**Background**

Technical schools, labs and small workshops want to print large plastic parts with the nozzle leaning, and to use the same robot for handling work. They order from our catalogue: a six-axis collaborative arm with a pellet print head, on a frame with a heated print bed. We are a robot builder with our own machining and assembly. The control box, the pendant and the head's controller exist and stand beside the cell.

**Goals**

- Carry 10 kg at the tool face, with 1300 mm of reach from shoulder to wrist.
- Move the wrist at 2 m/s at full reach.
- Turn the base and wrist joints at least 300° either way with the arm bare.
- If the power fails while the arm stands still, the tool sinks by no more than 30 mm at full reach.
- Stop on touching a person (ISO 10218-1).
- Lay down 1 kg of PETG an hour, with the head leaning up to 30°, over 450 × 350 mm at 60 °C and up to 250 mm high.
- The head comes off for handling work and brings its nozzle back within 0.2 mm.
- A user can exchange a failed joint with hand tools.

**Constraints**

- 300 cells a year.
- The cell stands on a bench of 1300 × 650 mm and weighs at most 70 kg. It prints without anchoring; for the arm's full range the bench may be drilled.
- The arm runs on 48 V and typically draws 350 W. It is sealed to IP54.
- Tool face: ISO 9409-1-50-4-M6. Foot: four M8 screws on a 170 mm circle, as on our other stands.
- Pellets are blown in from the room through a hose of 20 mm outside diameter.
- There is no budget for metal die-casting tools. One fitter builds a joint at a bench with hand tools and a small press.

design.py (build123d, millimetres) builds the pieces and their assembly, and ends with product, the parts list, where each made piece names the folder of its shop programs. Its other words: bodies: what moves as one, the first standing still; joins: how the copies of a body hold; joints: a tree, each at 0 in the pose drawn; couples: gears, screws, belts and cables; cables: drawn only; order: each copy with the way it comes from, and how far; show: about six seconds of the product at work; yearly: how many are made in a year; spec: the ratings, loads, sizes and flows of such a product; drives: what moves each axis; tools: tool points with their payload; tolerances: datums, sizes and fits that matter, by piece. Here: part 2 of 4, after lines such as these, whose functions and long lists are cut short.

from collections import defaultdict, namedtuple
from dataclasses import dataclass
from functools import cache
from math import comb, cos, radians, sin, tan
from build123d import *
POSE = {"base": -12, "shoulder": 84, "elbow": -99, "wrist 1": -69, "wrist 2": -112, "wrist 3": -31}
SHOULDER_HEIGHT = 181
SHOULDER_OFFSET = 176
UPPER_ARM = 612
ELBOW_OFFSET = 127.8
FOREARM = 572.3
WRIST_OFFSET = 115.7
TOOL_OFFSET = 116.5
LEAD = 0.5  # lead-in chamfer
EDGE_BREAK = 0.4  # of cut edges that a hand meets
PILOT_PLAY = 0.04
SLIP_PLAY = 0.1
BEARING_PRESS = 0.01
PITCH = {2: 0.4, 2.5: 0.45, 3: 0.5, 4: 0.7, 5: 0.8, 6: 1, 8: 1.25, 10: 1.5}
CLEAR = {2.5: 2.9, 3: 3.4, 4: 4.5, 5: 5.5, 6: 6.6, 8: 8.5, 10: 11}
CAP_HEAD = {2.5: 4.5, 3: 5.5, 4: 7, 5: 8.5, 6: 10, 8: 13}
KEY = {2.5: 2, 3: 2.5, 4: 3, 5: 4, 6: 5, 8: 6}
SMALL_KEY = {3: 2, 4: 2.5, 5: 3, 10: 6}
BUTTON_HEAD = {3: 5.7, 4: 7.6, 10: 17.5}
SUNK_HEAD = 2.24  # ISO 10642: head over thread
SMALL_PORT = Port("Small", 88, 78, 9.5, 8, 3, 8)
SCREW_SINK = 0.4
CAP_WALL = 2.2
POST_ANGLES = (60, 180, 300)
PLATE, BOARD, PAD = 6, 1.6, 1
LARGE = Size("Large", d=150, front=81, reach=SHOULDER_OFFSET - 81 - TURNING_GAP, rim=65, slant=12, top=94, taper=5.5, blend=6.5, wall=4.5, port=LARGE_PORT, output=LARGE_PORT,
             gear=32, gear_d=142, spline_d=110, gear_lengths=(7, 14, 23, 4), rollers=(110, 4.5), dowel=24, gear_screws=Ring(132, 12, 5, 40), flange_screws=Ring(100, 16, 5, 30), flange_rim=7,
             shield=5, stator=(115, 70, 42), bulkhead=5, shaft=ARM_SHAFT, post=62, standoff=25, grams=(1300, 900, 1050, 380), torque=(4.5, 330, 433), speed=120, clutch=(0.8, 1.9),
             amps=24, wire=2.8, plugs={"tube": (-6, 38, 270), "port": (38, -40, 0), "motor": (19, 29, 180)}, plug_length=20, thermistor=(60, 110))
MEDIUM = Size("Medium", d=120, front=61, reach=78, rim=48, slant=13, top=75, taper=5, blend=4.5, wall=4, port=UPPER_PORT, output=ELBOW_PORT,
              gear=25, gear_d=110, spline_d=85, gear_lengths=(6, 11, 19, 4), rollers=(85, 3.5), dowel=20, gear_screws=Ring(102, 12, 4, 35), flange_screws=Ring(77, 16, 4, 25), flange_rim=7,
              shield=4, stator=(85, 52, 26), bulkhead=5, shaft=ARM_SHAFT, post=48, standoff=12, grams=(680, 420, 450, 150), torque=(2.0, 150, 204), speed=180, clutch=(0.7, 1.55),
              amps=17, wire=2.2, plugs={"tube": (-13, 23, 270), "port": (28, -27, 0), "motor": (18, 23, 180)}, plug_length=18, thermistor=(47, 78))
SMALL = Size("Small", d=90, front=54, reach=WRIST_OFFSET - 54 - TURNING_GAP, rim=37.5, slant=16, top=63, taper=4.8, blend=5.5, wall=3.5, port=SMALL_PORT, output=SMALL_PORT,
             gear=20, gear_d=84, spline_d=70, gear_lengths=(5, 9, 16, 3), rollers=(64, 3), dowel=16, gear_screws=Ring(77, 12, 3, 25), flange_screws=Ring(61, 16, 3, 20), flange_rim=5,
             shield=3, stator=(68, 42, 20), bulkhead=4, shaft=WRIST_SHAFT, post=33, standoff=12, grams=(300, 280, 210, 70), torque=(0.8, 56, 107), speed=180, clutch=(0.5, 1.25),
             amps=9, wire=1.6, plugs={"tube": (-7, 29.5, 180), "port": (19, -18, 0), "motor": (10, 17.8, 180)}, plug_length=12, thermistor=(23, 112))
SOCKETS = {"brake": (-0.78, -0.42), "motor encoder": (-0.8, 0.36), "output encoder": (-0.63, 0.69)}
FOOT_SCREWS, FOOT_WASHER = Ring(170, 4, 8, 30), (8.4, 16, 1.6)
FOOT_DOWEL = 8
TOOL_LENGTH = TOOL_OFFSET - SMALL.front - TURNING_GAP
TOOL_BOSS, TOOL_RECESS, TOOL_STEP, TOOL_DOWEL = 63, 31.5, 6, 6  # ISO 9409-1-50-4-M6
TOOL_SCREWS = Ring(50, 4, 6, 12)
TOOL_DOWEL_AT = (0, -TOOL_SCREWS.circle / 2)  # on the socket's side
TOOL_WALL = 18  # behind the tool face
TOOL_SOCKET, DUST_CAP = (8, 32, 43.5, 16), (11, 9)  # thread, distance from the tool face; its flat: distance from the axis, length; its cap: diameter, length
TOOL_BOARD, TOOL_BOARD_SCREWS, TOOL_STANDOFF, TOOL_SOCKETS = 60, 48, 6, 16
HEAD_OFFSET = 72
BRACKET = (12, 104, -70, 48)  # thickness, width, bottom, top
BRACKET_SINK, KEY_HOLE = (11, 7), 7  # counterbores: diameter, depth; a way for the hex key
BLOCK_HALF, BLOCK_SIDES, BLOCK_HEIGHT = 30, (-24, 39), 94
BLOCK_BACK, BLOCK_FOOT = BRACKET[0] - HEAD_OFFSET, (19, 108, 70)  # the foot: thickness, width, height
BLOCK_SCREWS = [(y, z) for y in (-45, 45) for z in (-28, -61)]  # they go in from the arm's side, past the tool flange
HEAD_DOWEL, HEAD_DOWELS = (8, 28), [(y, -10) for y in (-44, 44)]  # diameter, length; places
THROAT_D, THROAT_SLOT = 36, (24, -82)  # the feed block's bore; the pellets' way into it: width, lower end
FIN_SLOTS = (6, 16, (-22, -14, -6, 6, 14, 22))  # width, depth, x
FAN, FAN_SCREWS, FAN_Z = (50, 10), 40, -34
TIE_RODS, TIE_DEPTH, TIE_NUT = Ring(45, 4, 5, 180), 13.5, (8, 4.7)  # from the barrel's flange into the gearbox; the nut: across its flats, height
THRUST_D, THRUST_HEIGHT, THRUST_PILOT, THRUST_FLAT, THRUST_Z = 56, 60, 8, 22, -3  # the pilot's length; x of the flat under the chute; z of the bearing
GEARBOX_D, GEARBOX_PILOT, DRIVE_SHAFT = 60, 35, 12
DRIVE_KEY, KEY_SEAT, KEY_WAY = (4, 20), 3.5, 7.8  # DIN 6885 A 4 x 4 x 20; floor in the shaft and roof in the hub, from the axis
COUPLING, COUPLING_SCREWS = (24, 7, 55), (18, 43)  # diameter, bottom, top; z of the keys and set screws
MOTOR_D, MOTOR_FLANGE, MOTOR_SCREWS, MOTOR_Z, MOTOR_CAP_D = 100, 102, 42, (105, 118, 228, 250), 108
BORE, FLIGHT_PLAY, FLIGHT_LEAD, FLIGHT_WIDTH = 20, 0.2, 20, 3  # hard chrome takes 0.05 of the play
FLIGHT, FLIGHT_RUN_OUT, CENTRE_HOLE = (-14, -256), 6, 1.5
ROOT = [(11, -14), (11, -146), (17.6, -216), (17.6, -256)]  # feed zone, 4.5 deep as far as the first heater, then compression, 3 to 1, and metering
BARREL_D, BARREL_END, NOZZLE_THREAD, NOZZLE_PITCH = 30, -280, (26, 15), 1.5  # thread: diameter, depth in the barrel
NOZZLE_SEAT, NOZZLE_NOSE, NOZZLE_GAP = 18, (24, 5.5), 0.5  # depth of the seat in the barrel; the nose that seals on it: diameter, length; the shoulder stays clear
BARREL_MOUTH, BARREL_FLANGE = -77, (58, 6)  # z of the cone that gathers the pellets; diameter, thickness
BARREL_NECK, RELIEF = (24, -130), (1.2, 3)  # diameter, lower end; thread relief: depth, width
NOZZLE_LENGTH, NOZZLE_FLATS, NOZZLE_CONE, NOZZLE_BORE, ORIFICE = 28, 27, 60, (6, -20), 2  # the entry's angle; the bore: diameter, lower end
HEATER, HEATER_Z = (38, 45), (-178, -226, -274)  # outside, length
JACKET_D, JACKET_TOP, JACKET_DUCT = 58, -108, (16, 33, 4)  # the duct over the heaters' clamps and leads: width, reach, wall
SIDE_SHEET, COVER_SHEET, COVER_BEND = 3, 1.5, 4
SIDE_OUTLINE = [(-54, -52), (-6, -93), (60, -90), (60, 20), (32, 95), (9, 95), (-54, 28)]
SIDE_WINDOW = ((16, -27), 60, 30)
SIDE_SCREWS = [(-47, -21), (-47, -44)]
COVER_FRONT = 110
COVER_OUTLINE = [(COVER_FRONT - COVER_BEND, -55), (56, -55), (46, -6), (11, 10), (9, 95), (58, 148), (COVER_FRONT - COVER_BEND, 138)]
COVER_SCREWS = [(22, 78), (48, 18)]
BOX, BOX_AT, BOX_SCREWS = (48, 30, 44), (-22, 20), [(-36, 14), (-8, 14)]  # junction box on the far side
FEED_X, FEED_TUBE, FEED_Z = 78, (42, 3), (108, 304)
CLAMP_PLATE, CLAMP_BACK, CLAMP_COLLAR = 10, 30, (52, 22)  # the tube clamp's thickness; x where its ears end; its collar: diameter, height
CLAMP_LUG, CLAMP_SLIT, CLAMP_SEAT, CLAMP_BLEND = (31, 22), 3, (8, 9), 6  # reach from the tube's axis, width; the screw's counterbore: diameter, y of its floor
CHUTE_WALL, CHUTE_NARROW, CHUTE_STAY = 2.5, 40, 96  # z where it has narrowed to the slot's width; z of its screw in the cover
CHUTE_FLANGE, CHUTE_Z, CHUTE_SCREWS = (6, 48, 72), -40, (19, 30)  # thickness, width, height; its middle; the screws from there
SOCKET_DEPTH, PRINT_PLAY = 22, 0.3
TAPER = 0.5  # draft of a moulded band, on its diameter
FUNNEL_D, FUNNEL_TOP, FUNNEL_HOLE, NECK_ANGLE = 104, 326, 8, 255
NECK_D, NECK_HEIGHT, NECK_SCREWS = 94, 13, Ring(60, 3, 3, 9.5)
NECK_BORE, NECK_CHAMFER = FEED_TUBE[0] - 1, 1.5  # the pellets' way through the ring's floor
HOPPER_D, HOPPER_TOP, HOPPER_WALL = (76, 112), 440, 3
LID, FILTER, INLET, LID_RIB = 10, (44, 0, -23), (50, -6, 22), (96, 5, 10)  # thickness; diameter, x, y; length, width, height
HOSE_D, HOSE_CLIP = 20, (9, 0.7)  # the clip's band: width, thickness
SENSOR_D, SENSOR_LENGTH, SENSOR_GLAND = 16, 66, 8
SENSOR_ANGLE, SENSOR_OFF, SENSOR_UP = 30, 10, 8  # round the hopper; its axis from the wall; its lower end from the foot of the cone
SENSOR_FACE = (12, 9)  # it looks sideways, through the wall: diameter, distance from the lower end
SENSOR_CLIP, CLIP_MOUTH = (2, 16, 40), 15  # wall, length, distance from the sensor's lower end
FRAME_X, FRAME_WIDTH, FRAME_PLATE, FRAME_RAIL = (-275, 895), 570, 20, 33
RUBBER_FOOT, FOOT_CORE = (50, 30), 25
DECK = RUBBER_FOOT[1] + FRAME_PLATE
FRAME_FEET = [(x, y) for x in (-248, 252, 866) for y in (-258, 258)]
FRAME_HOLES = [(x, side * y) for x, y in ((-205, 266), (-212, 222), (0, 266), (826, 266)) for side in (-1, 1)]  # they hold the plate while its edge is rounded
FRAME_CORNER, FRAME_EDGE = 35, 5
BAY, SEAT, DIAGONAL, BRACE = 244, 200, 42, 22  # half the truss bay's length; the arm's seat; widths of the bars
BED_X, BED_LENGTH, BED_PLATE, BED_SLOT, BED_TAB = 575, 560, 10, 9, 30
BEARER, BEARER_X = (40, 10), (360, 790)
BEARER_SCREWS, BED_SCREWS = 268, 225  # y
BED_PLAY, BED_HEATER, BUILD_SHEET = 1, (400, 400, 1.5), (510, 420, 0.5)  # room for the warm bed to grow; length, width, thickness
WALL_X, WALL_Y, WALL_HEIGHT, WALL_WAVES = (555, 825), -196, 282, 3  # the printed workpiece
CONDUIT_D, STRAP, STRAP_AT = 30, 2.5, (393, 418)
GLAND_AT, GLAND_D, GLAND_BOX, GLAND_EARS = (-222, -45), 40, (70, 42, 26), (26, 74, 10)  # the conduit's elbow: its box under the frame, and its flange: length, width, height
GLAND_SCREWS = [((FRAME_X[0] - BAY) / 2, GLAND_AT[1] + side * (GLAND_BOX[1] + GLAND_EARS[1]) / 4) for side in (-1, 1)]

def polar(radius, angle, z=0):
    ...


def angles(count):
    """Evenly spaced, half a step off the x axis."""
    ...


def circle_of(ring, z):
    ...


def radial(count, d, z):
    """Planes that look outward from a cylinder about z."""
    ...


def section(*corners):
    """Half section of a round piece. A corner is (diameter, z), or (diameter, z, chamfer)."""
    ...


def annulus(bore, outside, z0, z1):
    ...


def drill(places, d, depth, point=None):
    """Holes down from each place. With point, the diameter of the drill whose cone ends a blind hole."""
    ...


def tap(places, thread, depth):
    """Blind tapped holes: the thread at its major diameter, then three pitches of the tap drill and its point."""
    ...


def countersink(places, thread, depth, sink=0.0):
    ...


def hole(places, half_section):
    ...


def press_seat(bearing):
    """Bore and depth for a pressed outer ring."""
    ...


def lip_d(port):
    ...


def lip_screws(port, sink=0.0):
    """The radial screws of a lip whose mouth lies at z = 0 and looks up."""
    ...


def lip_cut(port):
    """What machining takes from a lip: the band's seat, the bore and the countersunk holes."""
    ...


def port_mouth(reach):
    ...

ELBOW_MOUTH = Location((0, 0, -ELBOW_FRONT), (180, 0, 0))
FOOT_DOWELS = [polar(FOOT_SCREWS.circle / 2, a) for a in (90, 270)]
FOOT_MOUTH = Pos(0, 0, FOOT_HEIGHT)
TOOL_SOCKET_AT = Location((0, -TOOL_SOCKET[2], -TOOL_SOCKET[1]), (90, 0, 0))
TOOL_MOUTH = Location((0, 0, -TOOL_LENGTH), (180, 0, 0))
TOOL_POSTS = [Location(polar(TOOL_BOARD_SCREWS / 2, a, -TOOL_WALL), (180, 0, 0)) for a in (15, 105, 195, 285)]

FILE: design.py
def make_tool_flange():
    """The tool face lies at z = 0 and looks up."""
    neck, hollow, mouth = SMALL_PORT.depth - TOOL_LENGTH, SMALL_PORT.bore - 4, TOOL_SCREWS.thread + 2 * LEAD
    with BuildPart() as flange:
        revolve(section((0, -TOOL_STEP), (TOOL_RECESS, -TOOL_STEP), (TOOL_RECESS, 0, LEAD), (TOOL_BOSS, 0, LEAD), (TOOL_BOSS, -TOOL_STEP), (SMALL.d, -TOOL_STEP, 2.5), (SMALL.d, neck, LEAD),
                        (lip_d(SMALL_PORT), neck), (lip_d(SMALL_PORT), -TOOL_LENGTH), (hollow, -TOOL_LENGTH), (hollow, -TOOL_WALL), (0, -TOOL_WALL)))
        add(lip_cut(SMALL_PORT).moved(TOOL_MOUTH), mode=Mode.SUBTRACT)
        tap(circle_of(TOOL_SCREWS, 0), TOOL_SCREWS.thread, 9)
        hole(circle_of(TOOL_SCREWS, 0), section((0, 0), (mouth, 0), (0, -mouth / 2)))
        drill([(*TOOL_DOWEL_AT, 0)], TOOL_DOWEL, 7, TOOL_DOWEL)
        tap(TOOL_POSTS, 3, 7)
        with Locations(TOOL_SOCKET_AT):
            Box(SMALL.d, TOOL_SOCKET[3], 5, align=(Align.CENTER, Align.CENTER, Align.MIN), mode=Mode.SUBTRACT)
        drill([TOOL_SOCKET_AT], TOOL_SOCKET[0], 8)
    return flange.part


def make_tool_board():
    with BuildPart() as board:
        revolve(annulus(0, TOOL_BOARD, 0, BOARD))
        drill([(p.position.X, -p.position.Y, BOARD) for p in TOOL_POSTS], 3.2, BOARD)
    return board.part


def make_socket(thread, length):
    """A round panel socket: a threaded tail, a hexagon and the barrel that takes the plug."""
    with BuildPart() as socket:
        with BuildSketch():
            RegularPolygon(0.6 * thread + 1.5, 6)
        extrude(amount=3)
        revolve(section((0, -thread / 2 - 1), (thread, -thread / 2 - 1), (thread, length, LEAD), (0.75 * thread, length), (0.75 * thread, length - 4), (0, length - 4)))
    return socket.part


def make_dust_cap():
    (d, length), thread = DUST_CAP, TOOL_SOCKET[0]
    with BuildPart() as cap:
        revolve(section((thread, 0), (d, 0), (d, length, 1), (0, length), (0, length - 1), (thread, length - 1)))
    return cap.part


# ================================================================ standard parts
def hexagon(flats, z):
    with BuildSketch(Plane.XY.offset(z)) as sketch:
        RegularPolygon(flats / 2, 6, major_radius=False)
    return sketch.sketch


def make_cap_screw(d, length):
    with BuildPart() as screw:
        revolve(section((0, -length), (d, -length), (d, 0), (CAP_HEAD[d], 0), (CAP_HEAD[d], d), (0, d)))
        extrude(hexagon(KEY[d], d), -0.55 * d, mode=Mode.SUBTRACT)
    return screw.part


def make_sunk_screw(d, length):
    with BuildPart() as screw:
        revolve(section((0, -length), (d, -length), (d, (1 - SUNK_HEAD) * d / 2), (SUNK_HEAD * d, 0), (0, 0)))
        extrude(hexagon(SMALL_KEY[d], 0), -0.44 * d, mode=Mode.SUBTRACT)
    return screw.part


def make_button_screw(d, length):
    head, height = BUTTON_HEAD[d], 0.55 * d
    with BuildPart() as screw:
        revolve(section((0, -length), (d, -length), (d, 0), (head, 0), (head, 0.15 * height), (0.8 * head, 0.6 * height), (0.45 * head, height), (0, height)))
        extrude(hexagon(SMALL_KEY[d], height), -0.6 * height, mode=Mode.SUBTRACT)
    return screw.part


def make_tapping_screw(length):
    with BuildPart() as screw:
        revolve(section((0, -length), (0.6, -length), (2.9, 2.3 - length), (2.9, 0), (5.5, 0), (5.5, 2.4, 1), (0, 2.4)))
        with Locations((0, 0, 2.4)):
            Box(3, 0.7, 2.4, mode=Mode.SUBTRACT)
            Box(0.7, 3, 2.4, mode=Mode.SUBTRACT)
    return screw.part


def make_set_screw(d, length):
    with BuildPart() as screw:
        revolve(section((0, -length), (d, -length, 0.15 * d), (d, 0), (0, 0)))
        extrude(hexagon(d / 2, 0), -0.4 * length, mode=Mode.SUBTRACT)
    return screw.part


def make_tie_rod():
    d, length = TIE_RODS[2:]
    with BuildPart() as rod:
        revolve(section((0, -length), (d, -length, LEAD), (d, 0), (0, 0)))
    return rod.part


def make_tie_nut():
    flats, height = TIE_NUT
    with BuildPart() as nut:
        extrude(hexagon(flats, 0), height)
        drill([(0, 0, height)], TIE_RODS.thread, height)
    return nut.part


def make_standoff(length):
    """Hexagon spacer, M3 male below and female above."""
    with BuildPart() as standoff:
        extrude(hexagon(5, 0), length)
        revolve(annulus(0, 3, -6, 0))
        drill([(0, 0, length)], 3, min(7, length - 0.8))
    return standoff.part


def make_dowel(d, length):
    d += BEARING_PRESS
    with BuildPart() as dowel:
        revolve(section((0, 0), (d, 0, 0.3), (d, length, 0.3), (0, length)))
    return dowel.part


# ================================================================ print head
def facing_x(x, y, z, way=1):
    return Location((x, y, z), (0, 90 * way, 0))


def facing_y(x, y, z, way=1):
    return Location((x, y, z), (-90 * way, 0, 0))


TOOL_IN_HEAD = Plane((-HEAD_OFFSET, 0, 0), x_dir=(0, 0, 1), z_dir=(1, 0, 0)).location
SIDE_Y = BLOCK_FOOT[1] / 2
COVER_Y = SIDE_Y + SIDE_SHEET
CHUTE_HOLES = [(side * CHUTE_SCREWS[0], CHUTE_Z + level * CHUTE_SCREWS[1]) for side in (-1, 1) for level in (-1, 1)]
FAN_AT = facing_y(0, BLOCK_SIDES[1], FAN_Z) * Rot(0, 0, 45)
FAN_HOLES = [FAN_AT * Pos(side * FAN_SCREWS / 2, side * FAN_SCREWS / 2) for side in (-1, 1)]


def make_head_bracket():
    """Stays on the tool face (ISO 9409-1-50-4-M6), x pointing up the head. The whole head hangs on its two dowels, which bring the nozzle back within 0.15, while four screws are set."""
    thickness, width, bottom, top = BRACKET
    with BuildPart() as bracket:
        with BuildSketch():
            with Locations(((bottom + top) / 2, 0)):
                RectangleRounded(top - bottom, width, 8)
        extrude(amount=thickness)
        revolve(section((0, 0), (TOOL_RECESS - PILOT_PLAY, 0), (TOOL_RECESS - PILOT_PLAY, -3), (0, -3)))
        drill(circle_of(TOOL_SCREWS, thickness), CLEAR[6], thickness)
        drill(circle_of(TOOL_SCREWS, thickness), *BRACKET_SINK)
        drill([(*TOOL_DOWEL_AT, thickness)], TOOL_DOWEL, thickness)
        drill([(z, y, thickness) for y, z in BLOCK_SCREWS], CLEAR[6], thickness)
        drill([(z, y, thickness) for y, z in HEAD_DOWELS], HEAD_DOWEL[0], thickness)
    return bracket.part


def throat_slot(play=0.0):
    """The pellet slot in the feed block's front. It is open at the top."""
    width, bottom = THROAT_SLOT
    with BuildSketch(Plane.YZ) as outline:
        RectangleRounded(width - play, -2 * bottom - play, 6)
    return outline.sketch


def make_feed_block_blank():
    (thickness, _, height), (near, far) = BLOCK_FOOT, BLOCK_SIDES
    foot = BLOCK_BACK + thickness
    with BuildPart() as block:
        with BuildSketch() as outline:
            Polygon((BLOCK_BACK, -SIDE_Y), (foot, -SIDE_Y), (foot, near), (0, near), (0, far), (foot, far), (foot, SIDE_Y), (BLOCK_BACK, SIDE_Y), align=None)
            fillet([v for v in outline.vertices() if (v.X, v.Y) == (foot, near)], 8.5)
        extrude(amount=-height)
        with Locations((0, near)):
            Box(2 * BLOCK_HALF, far - near, BLOCK_HEIGHT, align=(Align.CENTER, Align.MIN, Align.MAX))
    return block.part


def make_feed_block():
    """One bore centres both the barrel and the thrust housing. Under the fan, the fins shed the 28 W that come up the barrel's neck at about 50 C"""
    thickness, (slot, depth, slots), guide = BLOCK_FOOT[0], FIN_SLOTS, HEAD_DOWEL[0] + PILOT_PLAY
    with BuildPart() as block:
        add(make_feed_block_blank())
        with Locations([(x, BLOCK_SIDES[1]) for x in slots]):
            Box(slot, depth, BLOCK_HEIGHT, align=(Align.CENTER, Align.MAX, Align.MAX), mode=Mode.SUBTRACT)
        drill([(0, 0, 0)], THROAT_D, BLOCK_HEIGHT)
        drill(circle_of(TIE_RODS, 0), CLEAR[5], BLOCK_HEIGHT)
        extrude(throat_slot(), BLOCK_HALF, mode=Mode.SUBTRACT)
        drill([facing_x(BLOCK_BACK, y, z, -1) for y, z in BLOCK_SCREWS], 6, thickness)
        hole([facing_x(BLOCK_BACK, y, z, -1) for y, z in HEAD_DOWELS], section((0, 0), (guide + 2 * LEAD, 0), (guide, -LEAD), (guide, -thickness), (0, -thickness)))
        tap([facing_y(x, way * SIDE_Y, z, way) for x, z in SIDE_SCREWS for way in (-1, 1)], 4, 9)
        tap([facing_x(BLOCK_HALF, y, z) for y, z in CHUTE_HOLES], 4, 7.5)
        tap(FAN_HOLES, 3, 7)
    return block.part


def make_thrust_housing():
    """Holds the screw's seal and thrust bearing, and carries the gearmotor"""
    (bearing, width), pilot, top = press_seat("7201"), THROAT_D - PILOT_PLAY, THRUST_HEIGHT
    with BuildPart() as housing:
        revolve(section((bearing, -THRUST_PILOT, LEAD), (pilot, -THRUST_PILOT, LEAD), (pilot, 0), (THRUST_D, 0), (THRUST_D, top, LEAD), (GEARBOX_PILOT, top, LEAD),
                        (GEARBOX_PILOT, top - 3), (bearing - 5, top - 3), (bearing - 5, THRUST_Z + width), (bearing, THRUST_Z + width)))
        split(bisect_by=Plane.YZ.offset(THRUST_FLAT), keep=Keep.BOTTOM)
        drill(circle_of(TIE_RODS, top), CLEAR[5], top)
        drill([facing_y(0, -THRUST_D / 2, z, -1) for z in COUPLING_SCREWS], KEY_HOLE, THRUST_D / 3)
    return housing.part


def key_seat(z):
    return Plane((0, -KEY_SEAT, z), x_dir=(0, 0, 1), z_dir=(0, -1, 0)).location


def make_drive_key():
    side, length = DRIVE_KEY
    with BuildPart() as key:
        with BuildSketch():
            SlotOverall(length, side)
        extrude(amount=side)
    return key.part


SHANK_END = COUPLING_SCREWS[0] + DRIVE_KEY[1] / 2 + 2


def make_extruder_screw():
    """A right-handed compression screw"""
    (start, end), d, root = FLIGHT, BORE - FLIGHT_PLAY, ROOT[0][0]
    with BuildPart() as turn:
        with BuildLine():
            Helix(FLIGHT_LEAD, FLIGHT_LEAD, BORE / 2)
        sweep(annulus(root - 1, d, -FLIGHT_WIDTH, 0), is_frenet=True)
    key = make_drive_key().moved(key_seat(COUPLING_SCREWS[0]))
    with BuildPart() as screw:
        add([turn.part.moved(Pos(0, 0, z)) for z in range(end - FLIGHT_LEAD, start, FLIGHT_LEAD)])
        split(bisect_by=Plane.XY.offset(end))
        split(bisect_by=Plane.XY.offset(start - FLIGHT_RUN_OUT), keep=Keep.BOTTOM)
        revolve(section((0, end - 6), (ROOT[-1][0], end - 6, 3), *reversed(ROOT), (d, start), (d, THRUST_Z, 1), (DRIVE_SHAFT - BEARING_PRESS, THRUST_Z),
                        (DRIVE_SHAFT - BEARING_PRESS, SHANK_END, LEAD), (2 * CENTRE_HOLE, SHANK_END), (0, SHANK_END - CENTRE_HOLE)))
        add(key, mode=Mode.SUBTRACT)
    return screw.part


def make_coupling():
    """Rigid and keyed to both shafts, with a set screw on each key"""
    d, bottom, top = COUPLING
    with BuildPart() as coupling:
        revolve(section((DRIVE_SHAFT + 0.02, bottom, LEAD), (d, bottom, 3), (d, top, LEAD), (DRIVE_SHAFT + 0.02, top, LEAD)))
        Box(KEY_WAY, DRIVE_KEY[0] + 0.02, 2 * top, align=(Align.MIN, Align.CENTER, Align.CENTER), mode=Mode.SUBTRACT)
        drill([facing_x(d / 2, 0, z) for z in COUPLING_SCREWS], 4, d / 2)
    return coupling.part


def make_barrel(stock=0.0):
    """Its spigot centres it in the feed block, and the tie rods clamp its flange. A neck keeps the heat from the block"""
    (flange, thickness), (neck, shoulder), (thread, depth) = BARREL_FLANGE, BARREL_NECK, NOZZLE_THREAD
    top, bore, pilot = -BLOCK_HEIGHT, BORE - stock, THROAT_D - PILOT_PLAY / 2 + stock
    with BuildPart() as barrel:
        revolve(section((thread, BARREL_END), (BARREL_D, BARREL_END, LEAD), (BARREL_D, shoulder), (neck, shoulder), (neck, top - thickness), (flange, top - thickness, LEAD), (flange, top, LEAD),
                        (pilot, top), (pilot, BARREL_MOUTH, 0.3), (THROAT_D - 1.5, BARREL_MOUTH), (bore, top), (bore, BARREL_END + NOZZLE_SEAT),
                        (thread - NOZZLE_PITCH, BARREL_END + NOZZLE_SEAT), (thread - NOZZLE_PITCH, BARREL_END + depth), (thread, BARREL_END + depth)))
        drill(circle_of(TIE_RODS, top), CLEAR[5], thickness)
    return barrel.part


def make_nozzle():
    """The barrel's end lies at z = 0. The nose seals on the seat ahead of the thread, and a cone leads on from the barrel's own bore"""
    thread, neck, relief = NOZZLE_THREAD[0], NOZZLE_THREAD[0] - 2 * RELIEF[0], RELIEF[1] - NOZZLE_GAP
    (nose, length), (bore, end) = NOZZLE_NOSE, NOZZLE_BORE
    with BuildPart() as nozzle:
        revolve(section((0, -NOZZLE_LENGTH), (5, -NOZZLE_LENGTH), (BARREL_D, -8), (BARREL_D, -NOZZLE_GAP), (neck, -NOZZLE_GAP), (neck, relief), (thread, relief), (thread, NOZZLE_SEAT - length - 1),
                        (nose, NOZZLE_SEAT - length), (nose, NOZZLE_SEAT, 0.3), (BORE, NOZZLE_SEAT), (0, NOZZLE_SEAT - BORE / 2 / tan(radians(NOZZLE_CONE / 2)))))
        drill([(0, 0, NOZZLE_SEAT)], bore, NOZZLE_SEAT - end, bore)
        drill([(0, 0, 0)], ORIFICE, NOZZLE_LENGTH)
        with Locations([(0, way * (NOZZLE_FLATS + 10) / 2) for way in (-1, 1)]):
            Box(BARREL_D, 10, 2 * NOZZLE_LENGTH, mode=Mode.SUBTRACT)
    return nozzle.part


def make_side_plate():
    """Flat: x as in the head, y up the head. Both sides are alike."""
    centre, length, width = SIDE_WINDOW
    with BuildPart() as plate:
        with BuildSketch() as outline:
            Polygon(*SIDE_OUTLINE, align=None)
            fillet(outline.vertices(), 4)
            with Locations(centre):
                RectangleRounded(length, width, 11, mode=Mode.SUBTRACT)
        extrude(amount=SIDE_SHEET)
        drill([(*p, SIDE_SHEET) for p in SIDE_SCREWS + BOX_SCREWS], CLEAR[4], SIDE_SHEET)
        drill([(*p, SIDE_SHEET) for p in COVER_SCREWS], 3, SIDE_SHEET)
    return plate.part


def make_front_cover():
    (start, bottom), top, t = COVER_OUTLINE[0], COVER_OUTLINE[-1][1], COVER_SHEET
    with BuildPart() as cover:
        with BuildSketch(Plane.XY.offset(bottom)):
            RectangleRounded(2 * (COVER_FRONT + t), 2 * (COVER_Y + t), COVER_BEND + t)
            RectangleRounded(2 * COVER_FRONT, 2 * COVER_Y, COVER_BEND, mode=Mode.SUBTRACT)
            split(bisect_by=Plane.YZ.offset(start))
        extrude(amount=top - bottom)
        with BuildSketch(Plane.XZ.offset(COVER_Y), Plane.XZ.offset(-COVER_Y - t)):
            Polygon(*reversed(COVER_OUTLINE), align=None)
            with Locations(COVER_SCREWS):
                Circle(CLEAR[3] / 2, mode=Mode.SUBTRACT)
        extrude(amount=t)
        drill([facing_x(COVER_FRONT + t, 0, CHUTE_STAY)], CLEAR[3], t)
    return cover.part


def chute_run(wall):
    """The straight way from the feed tube's bore to the barrel's mouth, with a wall round it. It narrows to the slot's width, and passes the thrust housing's flat."""
    seat, wide, narrow = FEED_Z[0], THROAT_D / 2 + 2 + wall, THROAT_SLOT[0] / 2 + wall
    side = [(narrow, BARREL_MOUTH), (narrow, CHUTE_NARROW), (wide, seat)]
    with BuildPart() as run:
        with BuildSketch(Plane.XY.offset(BARREL_MOUTH), Plane((FEED_X, 0, seat))):
            Circle((THROAT_D + PRINT_PLAY) / 2 + wall)
        loft(ruled=True)
        with BuildSketch(Plane.YZ.offset(-BLOCK_HALF)):
            Polygon(*side, *[(-y, z) for y, z in reversed(side)], align=None)
        extrude(amount=2 * FEED_X, mode=Mode.INTERSECT)
        with Locations((THRUST_FLAT + PRINT_PLAY + CHUTE_WALL - wall, 0)):
            Box(FEED_X, 2 * wide, seat, align=(Align.MAX, Align.CENTER, Align.MIN), mode=Mode.SUBTRACT)
    return run.part


def make_chute():
    """Its tongue carries its floor through the feed block's slot to the barrel's cone"""
    (thickness, width, height), seat, mouth, socket = CHUTE_FLANGE, FEED_Z[0], MOTOR_Z[1] - 1, FEED_TUBE[0] + 2 * PRINT_PLAY
    with BuildPart() as tongue:
        extrude(throat_slot(PRINT_PLAY), BLOCK_HALF)
        split(bisect_by=Plane.XY.offset(CHUTE_Z + height / 4), keep=Keep.BOTTOM)
        drill([(0, 0, 0)], THROAT_D + 2 * PRINT_PLAY, BLOCK_HEIGHT)
    outside, inside = chute_run(CHUTE_WALL), chute_run(0)
    with BuildPart() as chute:
        add(outside)
        with Locations((0, 0, PRINT_PLAY)):
            Box(2 * BLOCK_HALF, width, BLOCK_HEIGHT, align=(Align.CENTER, Align.CENTER, Align.MAX), mode=Mode.SUBTRACT)
        with BuildSketch(Plane.YZ.offset(BLOCK_HALF)):
            with Locations((0, CHUTE_Z)):
                RectangleRounded(width, height, 6)
        extrude(amount=thickness)
        add(tongue.part)
        revolve(section((0, seat - 3), (socket + 7, seat - 3), (socket + 7, mouth), (socket, mouth, 1), (socket, seat), (0, seat)).moved(Pos(FEED_X, 0)), Axis((FEED_X, 0, 0), (0, 0, 1)))
        with BuildSketch(Plane.YZ.offset(COVER_FRONT)):
            with Locations((0, CHUTE_STAY)):
                Circle(5)
        extrude(amount=FEED_X - COVER_FRONT)
        add(inside, mode=Mode.SUBTRACT)
        drill([facing_x(COVER_FRONT, 0, CHUTE_STAY)], 2.3, 10)
        drill([facing_x(BLOCK_HALF + thickness, y, z) for y, z in CHUTE_HOLES], CLEAR[4], thickness)
    return chute.part


CLAMP_EARS = [(MOTOR_SCREWS, side * MOTOR_SCREWS, CLAMP_PLATE) for side in (-1, 1)]
CLAMP_SCREW = facing_y(FEED_X + CLAMP_COLLAR[0] / 2, -CLAMP_SEAT[1], CLAMP_COLLAR[1] / 2, -1)


def make_tube_clamp(slit=True):
    """Lies on the motor's flange, at z = 0, under two of its screws. Its slit collar carries the feed tube and the hopper; the tube only dips into the chute.
    A pull of 100 N at the inlet gives 10 MPa in the tube and 100 MPa in the ears, and moves the hopper by 9."""
    (d, height), (reach, width), corner = CLAMP_COLLAR, CLAMP_LUG, MOTOR_FLANGE / 2
    with BuildSketch() as collar:
        with Locations((FEED_X, 0)):
            Circle(d / 2)
            Rectangle(reach, width, align=(Align.MIN, Align.CENTER))
        fillet(collar.vertices().group_by(Axis.X)[0], CLAMP_BLEND)
    with BuildPart() as clamp:
        with BuildSketch() as plate:
            Polygon((CLAMP_BACK, -corner), (corner, -corner), (FEED_X, 0), (corner, corner), (CLAMP_BACK, corner), align=None)
            Circle(MOTOR_D / 2 + LEAD, mode=Mode.SUBTRACT)
            fillet(plate.vertices(), 3)
            add(collar.sketch)
            fillet(plate.vertices().filter_by_position(Axis.X, corner + CLAMP_BLEND, FEED_X), CLAMP_BLEND)
        extrude(amount=CLAMP_PLATE)
        extrude(collar.sketch, height)
        bore = FEED_TUBE[0] + SLIP_PLAY
        hole([(FEED_X, 0, height)], section((0, 0), (bore + 2 * LEAD, 0), (bore, -LEAD), (bore, -height), (0, -height)))
        drill(CLAMP_EARS, CLEAR[6], CLAMP_PLATE)
        if slit:
            with Locations((FEED_X, 0)):
                Box(reach, CLAMP_SLIT, height, align=(Align.MIN, Align.CENTER, Align.MIN), mode=Mode.SUBTRACT)
            drill([CLAMP_SCREW * Pos(0, 0, d / 2)], CLAMP_SEAT[0], d / 2)
            drill([CLAMP_SCREW], CLEAR[4], CLAMP_SEAT[1])
            drill([CLAMP_SCREW], 4, d)
    return clamp.part


FUNNEL_SKIRT = [(FEED_TUBE[0] + PRINT_PLAY + 2 * HOPPER_WALL + 2, FEED_Z[1] - SOCKET_DEPTH), (FUNNEL_D - TAPER, FUNNEL_TOP - 8)]


def skirt_hole():
    """Looks out of the funnel's skirt, near its rim."""
    foot, rim = (polar(d / 2, NECK_ANGLE, z) for d, z in FUNNEL_SKIRT)
    return Plane(rim + (foot - rim).normalized() * FUNNEL_HOLE, z_dir=polar(1, NECK_ANGLE + 90).cross(rim - foot)).location


def make_funnel_blank():
    """A conical skirt round a tube."""
    socket, seat, top, wall = FEED_TUBE[0] + PRINT_PLAY, FEED_Z[1], FUNNEL_TOP, 2 * HOPPER_WALL
    foot, rim = seat - SOCKET_DEPTH, FUNNEL_D - wall
    with BuildPart() as funnel:
        with Locations(circle_of(NECK_SCREWS, foot)):
            Cone(3.4, 2.8, top - foot, align=(Align.CENTER, Align.CENTER, Align.MIN))
        revolve(section(*FUNNEL_SKIRT, (FUNNEL_D, foot)), mode=Mode.SUBTRACT)
        revolve(section((socket + TAPER, foot, LEAD), *FUNNEL_SKIRT, (FUNNEL_D, top + 3), (rim, top + 3), (rim - TAPER, top - 7), (socket + wall + 3, foot + 4), (socket + wall, foot + 4),
                        (socket + wall - 2 * TAPER, top), (socket - 2 * TAPER, top), (socket - 4, seat), (socket, seat)))
        drill(circle_of(NECK_SCREWS, top), 2.3, 9)
    return funnel.part


def make_funnel():
    with BuildPart() as funnel:
        add(make_funnel_blank())
        drill([skirt_hole()], FUNNEL_HOLE, HOPPER_WALL + 1)
    return funnel.part


HOPPER_FOOT = FUNNEL_TOP + 3
HOPPER_SCREWS = [Rot(0, 0, NECK_ANGLE + a) * facing_x(NECK_D / 2 - 1.5, 0, HOPPER_FOOT + 4.5) for a in (0, 180)]


def make_neck_ring():
    socket, top = HOPPER_D[0] + PRINT_PLAY, FUNNEL_TOP + NECK_HEIGHT
    with BuildPart() as ring:
        revolve(section((NECK_BORE, FUNNEL_TOP), (NECK_D, FUNNEL_TOP, LEAD), (NECK_D, top, 2), (socket, top, LEAD), (socket, HOPPER_FOOT), (NECK_BORE, HOPPER_FOOT, NECK_CHAMFER)))
        drill(circle_of(NECK_SCREWS, HOPPER_FOOT), CLEAR[3], HOPPER_FOOT - FUNNEL_TOP)
        drill(HOPPER_SCREWS, CLEAR[3], 8)
        drill([p * Pos(0, 0, 3) for p in HOPPER_SCREWS], 6.2, 3)
    return ring.part


LID_D = HOPPER_D[1] - 2 * HOPPER_WALL
LID_SCREWS = [Rot(0, 0, a) * facing_x(HOPPER_D[1] / 2, 0, HOPPER_TOP - LID / 2) for a in (10, 170)]
HOPPER_OUTSIDE = [(HOPPER_D[0] - TAPER, HOPPER_FOOT), (HOPPER_D[0], FUNNEL_TOP + NECK_HEIGHT + 2), (HOPPER_D[1] - TAPER, HOPPER_TOP - LID - 2), (HOPPER_D[1], HOPPER_TOP)]


def sensor_place():
    """At the sensor's lower end: z runs up the hopper's wall, and x out of it."""
    foot, rim = (polar(d / 2, SENSOR_ANGLE, z) for d, z in HOPPER_OUTSIDE[1:3])
    return Plane(foot, x_dir=polar(1, SENSOR_ANGLE + 90).cross(rim - foot), z_dir=rim - foot).location * Pos(SENSOR_OFF, 0, SENSOR_UP)


SENSOR_AT = sensor_place()
SENSOR_HOLE = SENSOR_AT * facing_x(-SENSOR_OFF, 0, SENSOR_FACE[1])


def make_hopper_blank():
    inside = [(d - 2 * HOPPER_WALL, z) for d, z in HOPPER_OUTSIDE[1::-1]]
    with BuildPart() as hopper:
        revolve(section(*HOPPER_OUTSIDE, (LID_D + TAPER, HOPPER_TOP), (LID_D, HOPPER_TOP - LID), (LID_D - 3, HOPPER_TOP - LID), *inside))
    return hopper.part

def make_hopper():
    with BuildPart() as hopper:
        add(make_hopper_blank())
        drill(LID_SCREWS, CLEAR[3], 2 * HOPPER_WALL)
        drill(HOPPER_SCREWS, 2.3, 4 * HOPPER_WALL)
        drill([SENSOR_HOLE * Pos(0, 0, 1)], SENSOR_FACE[0] + SLIP_PLAY, 2 * HOPPER_WALL)
    return hopper.part


def make_sensor_clip():
    """A saddle on the hopper, with two arms that the sensor snaps between."""
    (wall, length, start), bore = SENSOR_CLIP, SENSOR_D + SLIP_PLAY
    with BuildPart() as clip:
        with BuildSketch(Plane(SENSOR_AT).offset(start)):
            Circle(bore / 2 + wall)
            with Locations((-SENSOR_OFF, 0)):
                Rectangle(2 * wall, bore + 2 * wall)
            Circle(bore / 2, mode=Mode.SUBTRACT)
            Rectangle(bore, CLIP_MOUTH, align=(Align.MIN, Align.CENTER), mode=Mode.SUBTRACT)
            split(bisect_by=Plane.YZ.offset(bore / 4), keep=Keep.BOTTOM)
        extrude(amount=length)
        revolve(section((0, HOPPER_FOOT), *HOPPER_OUTSIDE, (0, HOPPER_TOP)), mode=Mode.SUBTRACT)
    return clip.part


def make_hopper_lid():
    """Its top lies at z = 0. Pellets come in by one opening, and the air leaves by the other."""
    with BuildPart() as lid:
        revolve(section((0, -LID), (LID_D - 2 * PRINT_PLAY, -LID, LEAD), (LID_D - 2 * PRINT_PLAY, 0), (0, 0)))
        with BuildSketch(Plane.XZ):
            Trapezoid(LID_RIB[0], LID_RIB[2], 60, align=(Align.CENTER, Align.MIN))
        extrude(amount=-LID_RIB[1])
        drill([(*FILTER[1:], 0)], FILTER[0] + PRINT_PLAY, 1.5)
        drill([(*FILTER[1:], 0)], FILTER[0] - 6, LID)
        drill([(*INLET[1:], 0)], HOSE_D + 6 + PRINT_PLAY, LID)
        drill([Pos(0, 0, -HOPPER_TOP) * p for p in LID_SCREWS], 2.3, 12)
    return lid.part


INLET_HEIGHT, INLET_SPOUT, SPOUT_D, HOSE_LAP = 26, 44, HOSE_D + 5.2, 18
SPOUT = Vector(INLET[1] - INLET_SPOUT, INLET[2], HOPPER_TOP + INLET_HEIGHT)


def make_inlet():
    """A round elbow that turns the blown pellets down into the hopper. A clip draws its slit spout tight on the hose."""
    with BuildPart() as inlet:
        for wall, mode in ((0, Mode.ADD), (2.5, Mode.SUBTRACT)):
            with Locations((0, 0, INLET_HEIGHT)):
                Cylinder(INLET[0] / 2 - wall, HOSE_D + 12 - 2 * wall, rotation=(90, 0, 0), mode=mode)
                Cylinder(SPOUT_D / 2 - wall, INLET_SPOUT, rotation=(0, -90, 0), align=(Align.CENTER, Align.CENTER, Align.MIN), mode=mode)
            revolve(annulus(0, HOSE_D + 6 - 2 * wall, -LID, INLET_HEIGHT), mode=mode)
        fillet([e for e in inlet.edges().filter_by(GeomType.CIRCLE) if abs(e.radius - INLET[0] / 2) < 0.01], 2.5)
        with Locations((-INLET_SPOUT, 0, INLET_HEIGHT)):
            Box(HOSE_LAP - 2, SPOUT_D + 1, 1.5, align=(Align.MIN, Align.CENTER, Align.CENTER), mode=Mode.SUBTRACT)
    return inlet.part


# ---------------------------------------------------------------- bought parts of the head
def make_gearbox():
    (flange, motor), motor_screw = MOTOR_Z[:2], make_cap_screw(6, 12)
    with BuildPart() as gearbox:
        revolve(section((0, THRUST_HEIGHT - 2), (GEARBOX_PILOT - PILOT_PLAY, THRUST_HEIGHT - 2, LEAD), (GEARBOX_PILOT - PILOT_PLAY, THRUST_HEIGHT), (GEARBOX_D, THRUST_HEIGHT), (GEARBOX_D, flange), (0, flange)))
        with BuildSketch(Plane.XY.offset(flange)):
            RectangleRounded(MOTOR_FLANGE, MOTOR_FLANGE, 8)
        extrude(amount=motor - flange)
        with Locations([(-x, y, motor) for x, y, _ in CLAMP_EARS]):
            add(motor_screw)
        drill([(x, y, motor) for x, y, _ in CLAMP_EARS], 6, motor - flange)
        revolve(annulus(0, DRIVE_SHAFT + 5.05, THRUST_HEIGHT - 2, THRUST_HEIGHT + 20), mode=Mode.SUBTRACT)
        drill([Location(p, (180, 0, 0)) for p in circle_of(TIE_RODS, THRUST_HEIGHT)], TIE_RODS.thread, TIE_DEPTH + 1.5)
    return gearbox.part


def make_gearbox_shaft():
    key = make_drive_key().moved(key_seat(COUPLING_SCREWS[1]))
    with BuildPart() as shaft:
        revolve(section((0, SHANK_END + 1), (DRIVE_SHAFT - BEARING_PRESS, SHANK_END + 1, LEAD), (DRIVE_SHAFT - BEARING_PRESS, THRUST_HEIGHT - 3), (DRIVE_SHAFT + 5, THRUST_HEIGHT - 3),
                        (DRIVE_SHAFT + 5, THRUST_HEIGHT + 20), (0, THRUST_HEIGHT + 20)))
        add(key, mode=Mode.SUBTRACT)
    return shaft.part


def make_screw_motor():
    with BuildPart() as motor:
        revolve(annulus(0, MOTOR_D, *MOTOR_Z[1:3]))
    return motor.part


MOTOR_PLUG = (0, 40, MOTOR_Z[3] + 10)


def make_screw_motor_cap():
    """The servo's perforated end cap, with its drive and plugs."""
    bottom, top = MOTOR_Z[2:]
    with BuildPart() as cap:
        revolve(section((0, bottom), (MOTOR_CAP_D, bottom, 1), (MOTOR_CAP_D, top - 9, 2), (MOTOR_CAP_D - 12, top - 9), (MOTOR_CAP_D - 14, top, 2), (0, top)))
        with Locations((0, -4, top)):
            with GridLocations(9, 9, 7, 6):
                Hole(2.5, 3)
        with Locations(MOTOR_PLUG):
            with GridLocations(26, 0, 2, 1):
                Box(20, 14, 20, align=(Align.CENTER, Align.CENTER, Align.MAX))
        drill([polar(MOTOR_CAP_D / 2 - 7, a, top) for a in angles(4)], 7, 12)
        drill(radial(4, MOTOR_CAP_D, bottom + 5), 6, 2)
        revolve(annulus(MOTOR_CAP_D - 2, MOTOR_CAP_D + 1, bottom + 8.5, bottom + 9.5), mode=Mode.SUBTRACT)
    return cap.part


def make_heater():
    """A mica band with its clamp and terminals."""
    with BuildPart() as heater:
        revolve(annulus(BARREL_D, HEATER[0], 0, HEATER[1]))
        with Locations((0, HEATER[0] / 2 + 3, HEATER[1] / 2)):
            Box(10, 10, HEATER[1] - 12)
            Box(1.5, 16, HEATER[1], mode=Mode.SUBTRACT)
    return heater.part


def make_jacket():
    """Closed all round and under the last heater. The leads leave at its top."""
    (width, reach, wall), bore, floor = JACKET_DUCT, HEATER[0] - 0.4, HEATER_Z[-1] - 1
    with BuildPart() as jacket:
        revolve(section((BARREL_D + 1, BARREL_END), (JACKET_D, BARREL_END, 8), (JACKET_D, JACKET_TOP, 2), (BARREL_D + 1, JACKET_TOP)))
        with BuildSketch(Plane.XY.offset(floor + wall - 1)):
            RectangleRounded(width + 2 * wall, reach + wall, 6, align=(Align.CENTER, Align.MIN))
        extrude(amount=JACKET_TOP - floor - wall + 1)
        with BuildSketch(Plane.XY.offset(JACKET_TOP)):
            RectangleRounded(width, reach, 2, align=(Align.CENTER, Align.MIN))
        extrude(amount=floor + wall + 2.5 - JACKET_TOP, mode=Mode.SUBTRACT)
        drill([(0, 0, JACKET_TOP)], bore, JACKET_TOP - floor)
    return jacket.part


def make_hose_clip():
    width, thickness = HOSE_CLIP
    with BuildPart() as clip:
        revolve(annulus(SPOUT_D, SPOUT_D + 2 * thickness, 0, width))
        with Locations((0, SPOUT_D / 2 + 4.2, width / 2)):
            Box(12, 8, width - 1)
            Cylinder(3.5, 20, rotation=(0, 90, 0))
    return clip.part


def make_pellet_sensor():
    """Its face lies flush with the hopper's inside, against the pellets. When they sink below it, a timed blow brings 0.3 of the 0.45 litres that fit above it."""
    with BuildPart() as sensor:
        revolve(section((0, 0), (SENSOR_D, 0, LEAD), (SENSOR_D, SENSOR_LENGTH, LEAD), (8, SENSOR_LENGTH), (8, SENSOR_LENGTH + SENSOR_GLAND, 1.5), (0, SENSOR_LENGTH + SENSOR_GLAND)))
        extrude(hexagon(10, SENSOR_LENGTH), SENSOR_GLAND / 2)
        with BuildSketch(Plane.YZ):
            with Locations((0, SENSOR_FACE[1])):
                Circle(SENSOR_FACE[0] / 2)
        extrude(amount=-SENSOR_OFF - HOPPER_WALL)
    return sensor.part


def make_fan():
    size, depth = FAN
    with BuildPart() as fan:
        with BuildSketch():
            RectangleRounded(size, size, 5)
            Circle(size / 2 - 1.5, mode=Mode.SUBTRACT)
            Circle(size / 4)
            with PolarLocations(size / 3 + 0.5, 7):
                Rectangle(0.29 * size, 3, rotation=20)
            with GridLocations(FAN_SCREWS, FAN_SCREWS, 2, 2):
                Circle(CLEAR[3] / 2, mode=Mode.SUBTRACT)
        extrude(amount=depth)
    return fan.part


def make_junction_box():
    length, depth, height = BOX
    with BuildPart() as box:
        with BuildSketch(Plane.XZ.offset(-COVER_Y)):
            with Locations(BOX_AT):
                RectangleRounded(length, height, 4)
        extrude(amount=-depth)
        drill([facing_y(x, COVER_Y, z, -1) for x, z in BOX_SCREWS], 4, 9)
    return box.part


def holder_eye(tube):
    """Where the conduit passes a holder, whose straps lie round z. The eye swivels, but is drawn fixed at 40 degrees to the tube"""
    return Location((tube[0] / 2 + CONDUIT_D / 2 + 10, 0, 0), (40, 0, 0))


def make_conduit_holder(tube, straps):
    """A saddle on one wide strap, or on two narrow ones."""
    span, width = straps
    with BuildPart() as holder:
        for z in sorted({-span / 2, span / 2 - width}):
            revolve(annulus(tube[0], tube[0] + 2 * STRAP, z, z + width))
        with Locations((tube[0] / 2 + 5, 0)):
            Box(8, 16, span)
        with Locations(holder_eye(tube)):
            Cylinder(CONDUIT_D / 2 + 4, 22)
            Cylinder(CONDUIT_D / 2 + 0.5, 22, mode=Mode.SUBTRACT)
    return holder.part


# ================================================================ frame and bed
def bed_opening(inset=0.0):
    with BuildSketch() as opening:
        with Locations((BED_X, 0)):
            Rectangle(BED_LENGTH - 2 * inset, FRAME_WIDTH - 2 * FRAME_RAIL - 2 * inset)
        chamfer(opening.vertices(), 30)
    return opening.sketch


def make_frame():
    """Its top lies at z = 0, the arm's axis at the origin."""
    rail = FRAME_WIDTH / 2 - FRAME_RAIL
    with BuildSketch() as windows:
        Rectangle(2 * BAY, 2 * rail)
        Rectangle(SEAT, SEAT, mode=Mode.SUBTRACT)
        Rectangle(2 * BAY, BRACE, mode=Mode.SUBTRACT)
        for turn in (-45, 45):
            Rectangle(3 * BAY, DIAGONAL, rotation=turn, mode=Mode.SUBTRACT)
            with PolarLocations(rail + BRACE / 2, 2, 90):
                Rectangle(0.76 * BAY, BRACE, rotation=turn, align=(Align.MAX, Align.CENTER), mode=Mode.SUBTRACT)
        fillet(windows.vertices(), 7)
    with BuildPart() as frame:
        with BuildSketch():
            with Locations((sum(FRAME_X) / 2, 0)):
                RectangleRounded(FRAME_X[1] - FRAME_X[0], FRAME_WIDTH, FRAME_CORNER)
            add([windows.sketch, bed_opening()], mode=Mode.SUBTRACT)
        extrude(amount=-FRAME_PLATE)
        fillet(frame.faces().sort_by(Axis.Z)[-1].outer_wire().edges(), FRAME_EDGE)
        underside, top = frame.faces().filter_by(Plane.XY).sort_by(Axis.Z)
        chamfer([*underside.edges(), *top.inner_wires().edges()], EDGE_BREAK)
        drill(circle_of(FOOT_SCREWS, 0), FOOT_SCREWS.thread, FRAME_PLATE)
        drill(FOOT_DOWELS, FOOT_DOWEL, FRAME_PLATE)
        drill([(*p, 0) for p in FRAME_FEET], CLEAR[10], FRAME_PLATE)
        drill([(*p, 0) for p in FRAME_HOLES], CLEAR[8], FRAME_PLATE)
        lower, *_, upper = frame.edges().filter_by(GeomType.CIRCLE).group_by(Axis.Z)
        open_mouths = [e for e in lower if 2 * e.radius < CLEAR[10]] + [e for e in upper if FOOT_DOWEL < 2 * e.radius < CLEAR[10]]
        chamfer(open_mouths, EDGE_BREAK)
        tap([Location((*p, -FRAME_PLATE), (180, 0, 0)) for p in GLAND_SCREWS], 6, 12)
        tap([Location((x, side * BEARER_SCREWS, -FRAME_PLATE), (180, 0, 0)) for x in BEARER_X for side in (-1, 1)], 6, 12)
    return frame.part


def make_bed():
    """A plate that is heated from below. Tabs and corners centre it in the frame."""
    width = FRAME_WIDTH - 2 * FRAME_RAIL
    with BuildPart() as bed:
        with BuildSketch():
            with Locations((BED_X, 0)):
                Rectangle(BED_LENGTH - 2 * BED_SLOT, width - 2 * BED_SLOT)
                Rectangle(BED_LENGTH, BED_TAB)
                Rectangle(BED_TAB, width)
            add(bed_opening(BED_PLAY), mode=Mode.INTERSECT)
        extrude(amount=-BED_PLATE)
        chamfer(bed.edges().filter_by(Plane.XY), EDGE_BREAK)
        countersink([(x, side * BED_SCREWS, 0) for x in BEARER_X for side in (-1, 1)], 5, BED_PLATE)
    return bed.part


def make_mat(length, width, thickness):
    with BuildPart() as mat:
        with BuildSketch():
            RectangleRounded(length, width, 5)
        extrude(amount=thickness)
    return mat.part


def make_bearer():
    """Carries the bed on its levelling screws"""
    with BuildPart() as bearer:
        Box(BEARER[0], FRAME_WIDTH - 10, BEARER[1], align=(Align.CENTER, Align.CENTER, Align.MAX))
        chamfer(bearer.edges().filter_by(Plane.XY), EDGE_BREAK)
        drill([(0, side * BEARER_SCREWS, 0) for side in (-1, 1)], CLEAR[6], BEARER[1])
        drill([(0, side * BED_SCREWS, 0) for side in (-1, 1)], 5, BEARER[1])
    return bearer.part


def make_rubber_foot():
    """A rubber pad bonded round a steel core, which is tapped right through: a bolt from below draws it down onto the table"""
    d, height = RUBBER_FOOT
    with BuildPart() as foot:
        revolve(section((FOOT_CORE, 0), (d, 0, 2), (d, height / 2, 3), (FOOT_CORE, height / 2 + 4)))
    return foot.part


def make_conduit_elbow():
    """Its flange is screwed under the frame's end rail, and its gland locks into the conduit's ribs. The cables leave under the rail"""
    (x, y), (length, width, height) = GLAND_AT, GLAND_BOX
    with BuildPart() as elbow:
        with BuildSketch(Plane.XY.offset(-FRAME_PLATE)):
            with Locations((x + (width - length) / 2, y)):
                RectangleRounded(length, width, 8)
        extrude(amount=-height)
        with BuildSketch(Plane.XY.offset(-FRAME_PLATE)):
            with Locations((GLAND_SCREWS[0][0], y)):
                RectangleRounded(*GLAND_EARS[:2], 8)
        extrude(amount=-GLAND_EARS[2])
        with Locations(GLAND_AT):
            Cylinder(GLAND_D / 2, FRAME_PLATE, align=(Align.CENTER, Align.CENTER, Align.MAX))
        drill([(x, y, 0)], CONDUIT_D, FRAME_PLATE)
        drill([(x, y, 0)], CONDUIT_D - 6, FRAME_PLATE + height - 3)
        drill([facing_x(x, y, -FRAME_PLATE - height / 2)], height - 8, length)
        drill([(*p, -FRAME_PLATE) for p in GLAND_SCREWS], CLEAR[6], GLAND_EARS[2])
    return elbow.part


def make_workpiece():
    """The corrugated wall that the head is printing on."""
    half_wave = (WALL_X[1] - WALL_X[0]) / (2 * WALL_WAVES)
    with BuildPart() as wall:
        with BuildSketch(Plane.XY.offset(BUILD_SHEET[2])) as outline:
            with BuildLine():
                for k in range(2 * WALL_WAVES):
                    SagittaArc((WALL_X[0] + k * half_wave, WALL_Y), (WALL_X[0] + (k + 1) * half_wave, WALL_Y), 8 if k % 2 else -8)
                Polyline((WALL_X[1], WALL_Y), (WALL_X[1], WALL_Y + 36), (WALL_X[0], WALL_Y + 36), (WALL_X[0], WALL_Y))
            make_face()
            offset(outline.sketch_local, -3, mode=Mode.SUBTRACT)
        extrude(amount=WALL_HEIGHT - BUILD_SHEET[2])
    return wall.part


# ================================================================ where everything stands
def next_wrist(housing, angle):
    return housing * Pos(0, 0, -WRIST_OFFSET) * Rot(0, 0, angle) * Rot(0, -90, 0)


FLIP = Rot(180, 0, 0)
WORLD = Location()
ON_DECK = Pos(0, 0, DECK)
BASE = ON_DECK * Pos(0, 0, SHOULDER_HEIGHT) * Rot(0, 0, POSE["base"] - 90)
SHOULDER = BASE * Pos(SHOULDER_OFFSET, 0, 0) * Rot(0, 90, 0) * Rot(0, 0, 90 + POSE["shoulder"])
ELBOW = SHOULDER * Pos(UPPER_ARM, 0, 0) * Rot(0, 0, 180)
ELBOW_PIECE = ELBOW * Pos(0, 0, -ELBOW_OFFSET) * Rot(0, 0, 180 + POSE["elbow"]) * FLIP
WRIST_1 = ELBOW_PIECE * Pos(FOREARM, 0, 0) * Rot(0, 0, 180)
WRIST_2 = next_wrist(WRIST_1, POSE["wrist 1"])
WRIST_3 = next_wrist(WRIST_2, POSE["wrist 2"])
TOOL = WRIST_3 * Pos(0, 0, -TOOL_OFFSET) * Rot(0, 0, POSE["wrist 3"]) * FLIP
HEAD = TOOL * TOOL_IN_HEAD.inverse()
FEED = HEAD * Pos(FEED_X, 0, 0)

# Each axis: its size, its housing's place, the lip that its output enters, and the links that carry housing and output
Axle = namedtuple("Axle", "name size at mouth case output")
AXLES = [Axle("base", LARGE, BASE, ON_DECK * FOOT_MOUTH, "shoulder", "frame"),
         Axle("shoulder", LARGE, SHOULDER, BASE * port_mouth(LARGE.reach), "upper arm", "shoulder"),
         Axle("elbow", MEDIUM, ELBOW, ELBOW_PIECE * ELBOW_MOUTH, "upper arm", "forearm"),
         Axle("wrist 1", SMALL, WRIST_1, WRIST_2 * port_mouth(SMALL.reach), "forearm", "wrist 1 link"),
         Axle("wrist 2", SMALL, WRIST_2, WRIST_3 * port_mouth(SMALL.reach), "wrist 1 link", "wrist 2 link"),
         Axle("wrist 3", SMALL, WRIST_3, TOOL * TOOL_MOUTH, "wrist 2 link", "head")]
LINKS = ["frame", "shoulder", "upper arm", "forearm", "wrist 1 link", "wrist 2 link", "head"]
UP, DOWN = (0, 0, 1), (0, 0, -1)

GREY, BLUE, ORANGE, BLACK = "#85837f paint", "#8fc3e0 plastic", "#f2662a", "#232325"
ALUMINIUM, BRIGHT = "aluminium 6061-T6", "aluminium"
places, bodies = defaultdict(list), {link: [] for link in LINKS}
pieces, joins, joints, couples, drives, cables, closing = {}, [], [], [], [], [], []


def point(frame, p):
    return [round(v, 3) for v in (frame * Pos(*p)).position]


def direction(frame, v):
    return [round(c, 6) for c in (frame * Pos(*v)).position - frame.position]


def made(name, material, finish, **more):
    pieces[name] = {"folder": name.lower().replace(" ", "_"), "material": material, "finish": finish, **more}
    return name


def bought(name, what, finish=None, grams=None, **more):
    pieces[name] = {"bought": what, **({"finish": finish} if finish else {}), **({"grams": round(grams, 1)} if grams else {}), **more}
    return name


def thread(male, d, start, end, pitch=None):
    return {"male": male, "d": d, "pitch": pitch or PITCH[d], "from": list(start), "to": list(end)}


def screw(kind, d, length, finish=None):
    """Cap screws are of class 12.9. Screws that go into metal are set with medium thread locker, but those of the ABS caps go in dry, with a nylon patch."""
    standard = {"Cap": "ISO4762", "Sunk": "ISO10642", "Button": "ISO7380", "Set": "ISO4026"}[kind]
    return bought(f"{kind} screw M{d}x{length}", f"{standard} M{d}x{length}", finish)


def standoff(length):
    return bought(f"Standoff M3x{length}", f"hexagon standoff M3 x {length}, male and female", "brass", material="brass C360",
                  threads=[thread(True, 3, (0, 0, 0), (0, 0, -6)), thread(False, 3, (0, 0, length), (0, 0, max(length - 7, 0.8)))])


def put(piece, body, frame, *spots):
    """Sets copies of a piece at spots in a frame (at its origin if there are none), and gives their names."""
    names = []
    for spot in spots or [WORLD]:
        places[piece].append(frame * (spot if isinstance(spot, Location) else Location(spot)))
        names.append(f"{piece}-{len(places[piece])}")
    bodies.setdefault(body, []).extend(names)
    return names


def join(a, b, how):
    joins.append([a[0], b[0], how])


def step(names, frame, way, travel):
    return {"put": names, "from": direction(frame, way), "travel": travel}


def each_along_its_axis(names, travel=30):
    return [step([name], places[piece][int(number) - 1], UP, travel) for name in names for piece, _, number in [name.rpartition("-")]]


def group(name, steps, frame, way, travel):
    return [{"group": name, "steps": steps}, step([f"@{name}"], frame, way, travel)]


def ball_bearing(name, inner_body, outer_body, frame, z):
    what = {"6806": "sealed ball bearing 6806, 30 x 42 x 7", "7201": "angular contact ball bearing 7201, 12 x 32 x 10"}.get(name, f"BEARING {name}")
    return [put(bought(f"Bearing {name} {ring} ring", what, "steel", material="bearing steel 100Cr6"), body, frame, (0, 0, z)) for ring, body in (("inner", inner_body), ("outer", outer_body))]


def cable(d, finish, *runs):
    """Each run: a body, a frame, and points in that frame."""
    cables.append({"d": d, "finish": finish, "through": [[body, point(frame, p)] for body, frame, points in runs for p in points]})


def fasten(port, body, mouth):
    """The radial screws of a coupling, and the band that is stretched over them. It rolls aside when the joint is changed."""
    screws = put(screw("Sunk", port.thread, port.length), body, mouth, *lip_screws(port, SCREW_SINK))
    band = put(made(f"{port.name} band", "rubber EPDM", "black rubber"), body, mouth, (0, 0, -port.depth))
    return [*each_along_its_axis(screws, 70), {"put": band, "in_place": "opened"}]


def close_cap(s, housing, body, at, length):
    """Gives the steps for posts and gasket. The cap and its screws wait until the whole arm is wired."""
    posts = put(standoff(length), body, at, *[polar(s.post, a, s.z_cap - length) for a in POST_ANGLES])
    gasket = put(made(f"{s.name} gasket", "foam", "black rubber"), body, at, s.rim_plane.location)
    cap = put(made(f"{s.name} cap", "ABS", BLUE), body, at)
    screws = put(screw("Cap", 3, 8, "zinc steel"), body, at, *[polar(s.post, a, s.z_cap + CAP_WALL) for a in POST_ANGLES])
    join(gasket, housing, "glue")  # self-adhesive closed-cell EPDM
    closing.extend([step(cap, at, UP, 90), step(screws, at, UP, 25)])
    return [step(names, at, UP, 60) for names in (posts, gasket)]


def socket(s, name, lift=0.0):
    place = polar(*s.thermistor) if name == "thermistor" else Vector(*SOCKETS[name]) * s.post
    return place + (0, 0, s.z_board + BOARD + lift)


def power_plug(s, name, out=0.0):
    """A point on a plug's axis, so far out from where the wires leave it."""
    x, y, heading = s.plugs[name]
    return Vector(x, y, s.z_board + BOARD + 4) + polar(out, heading)
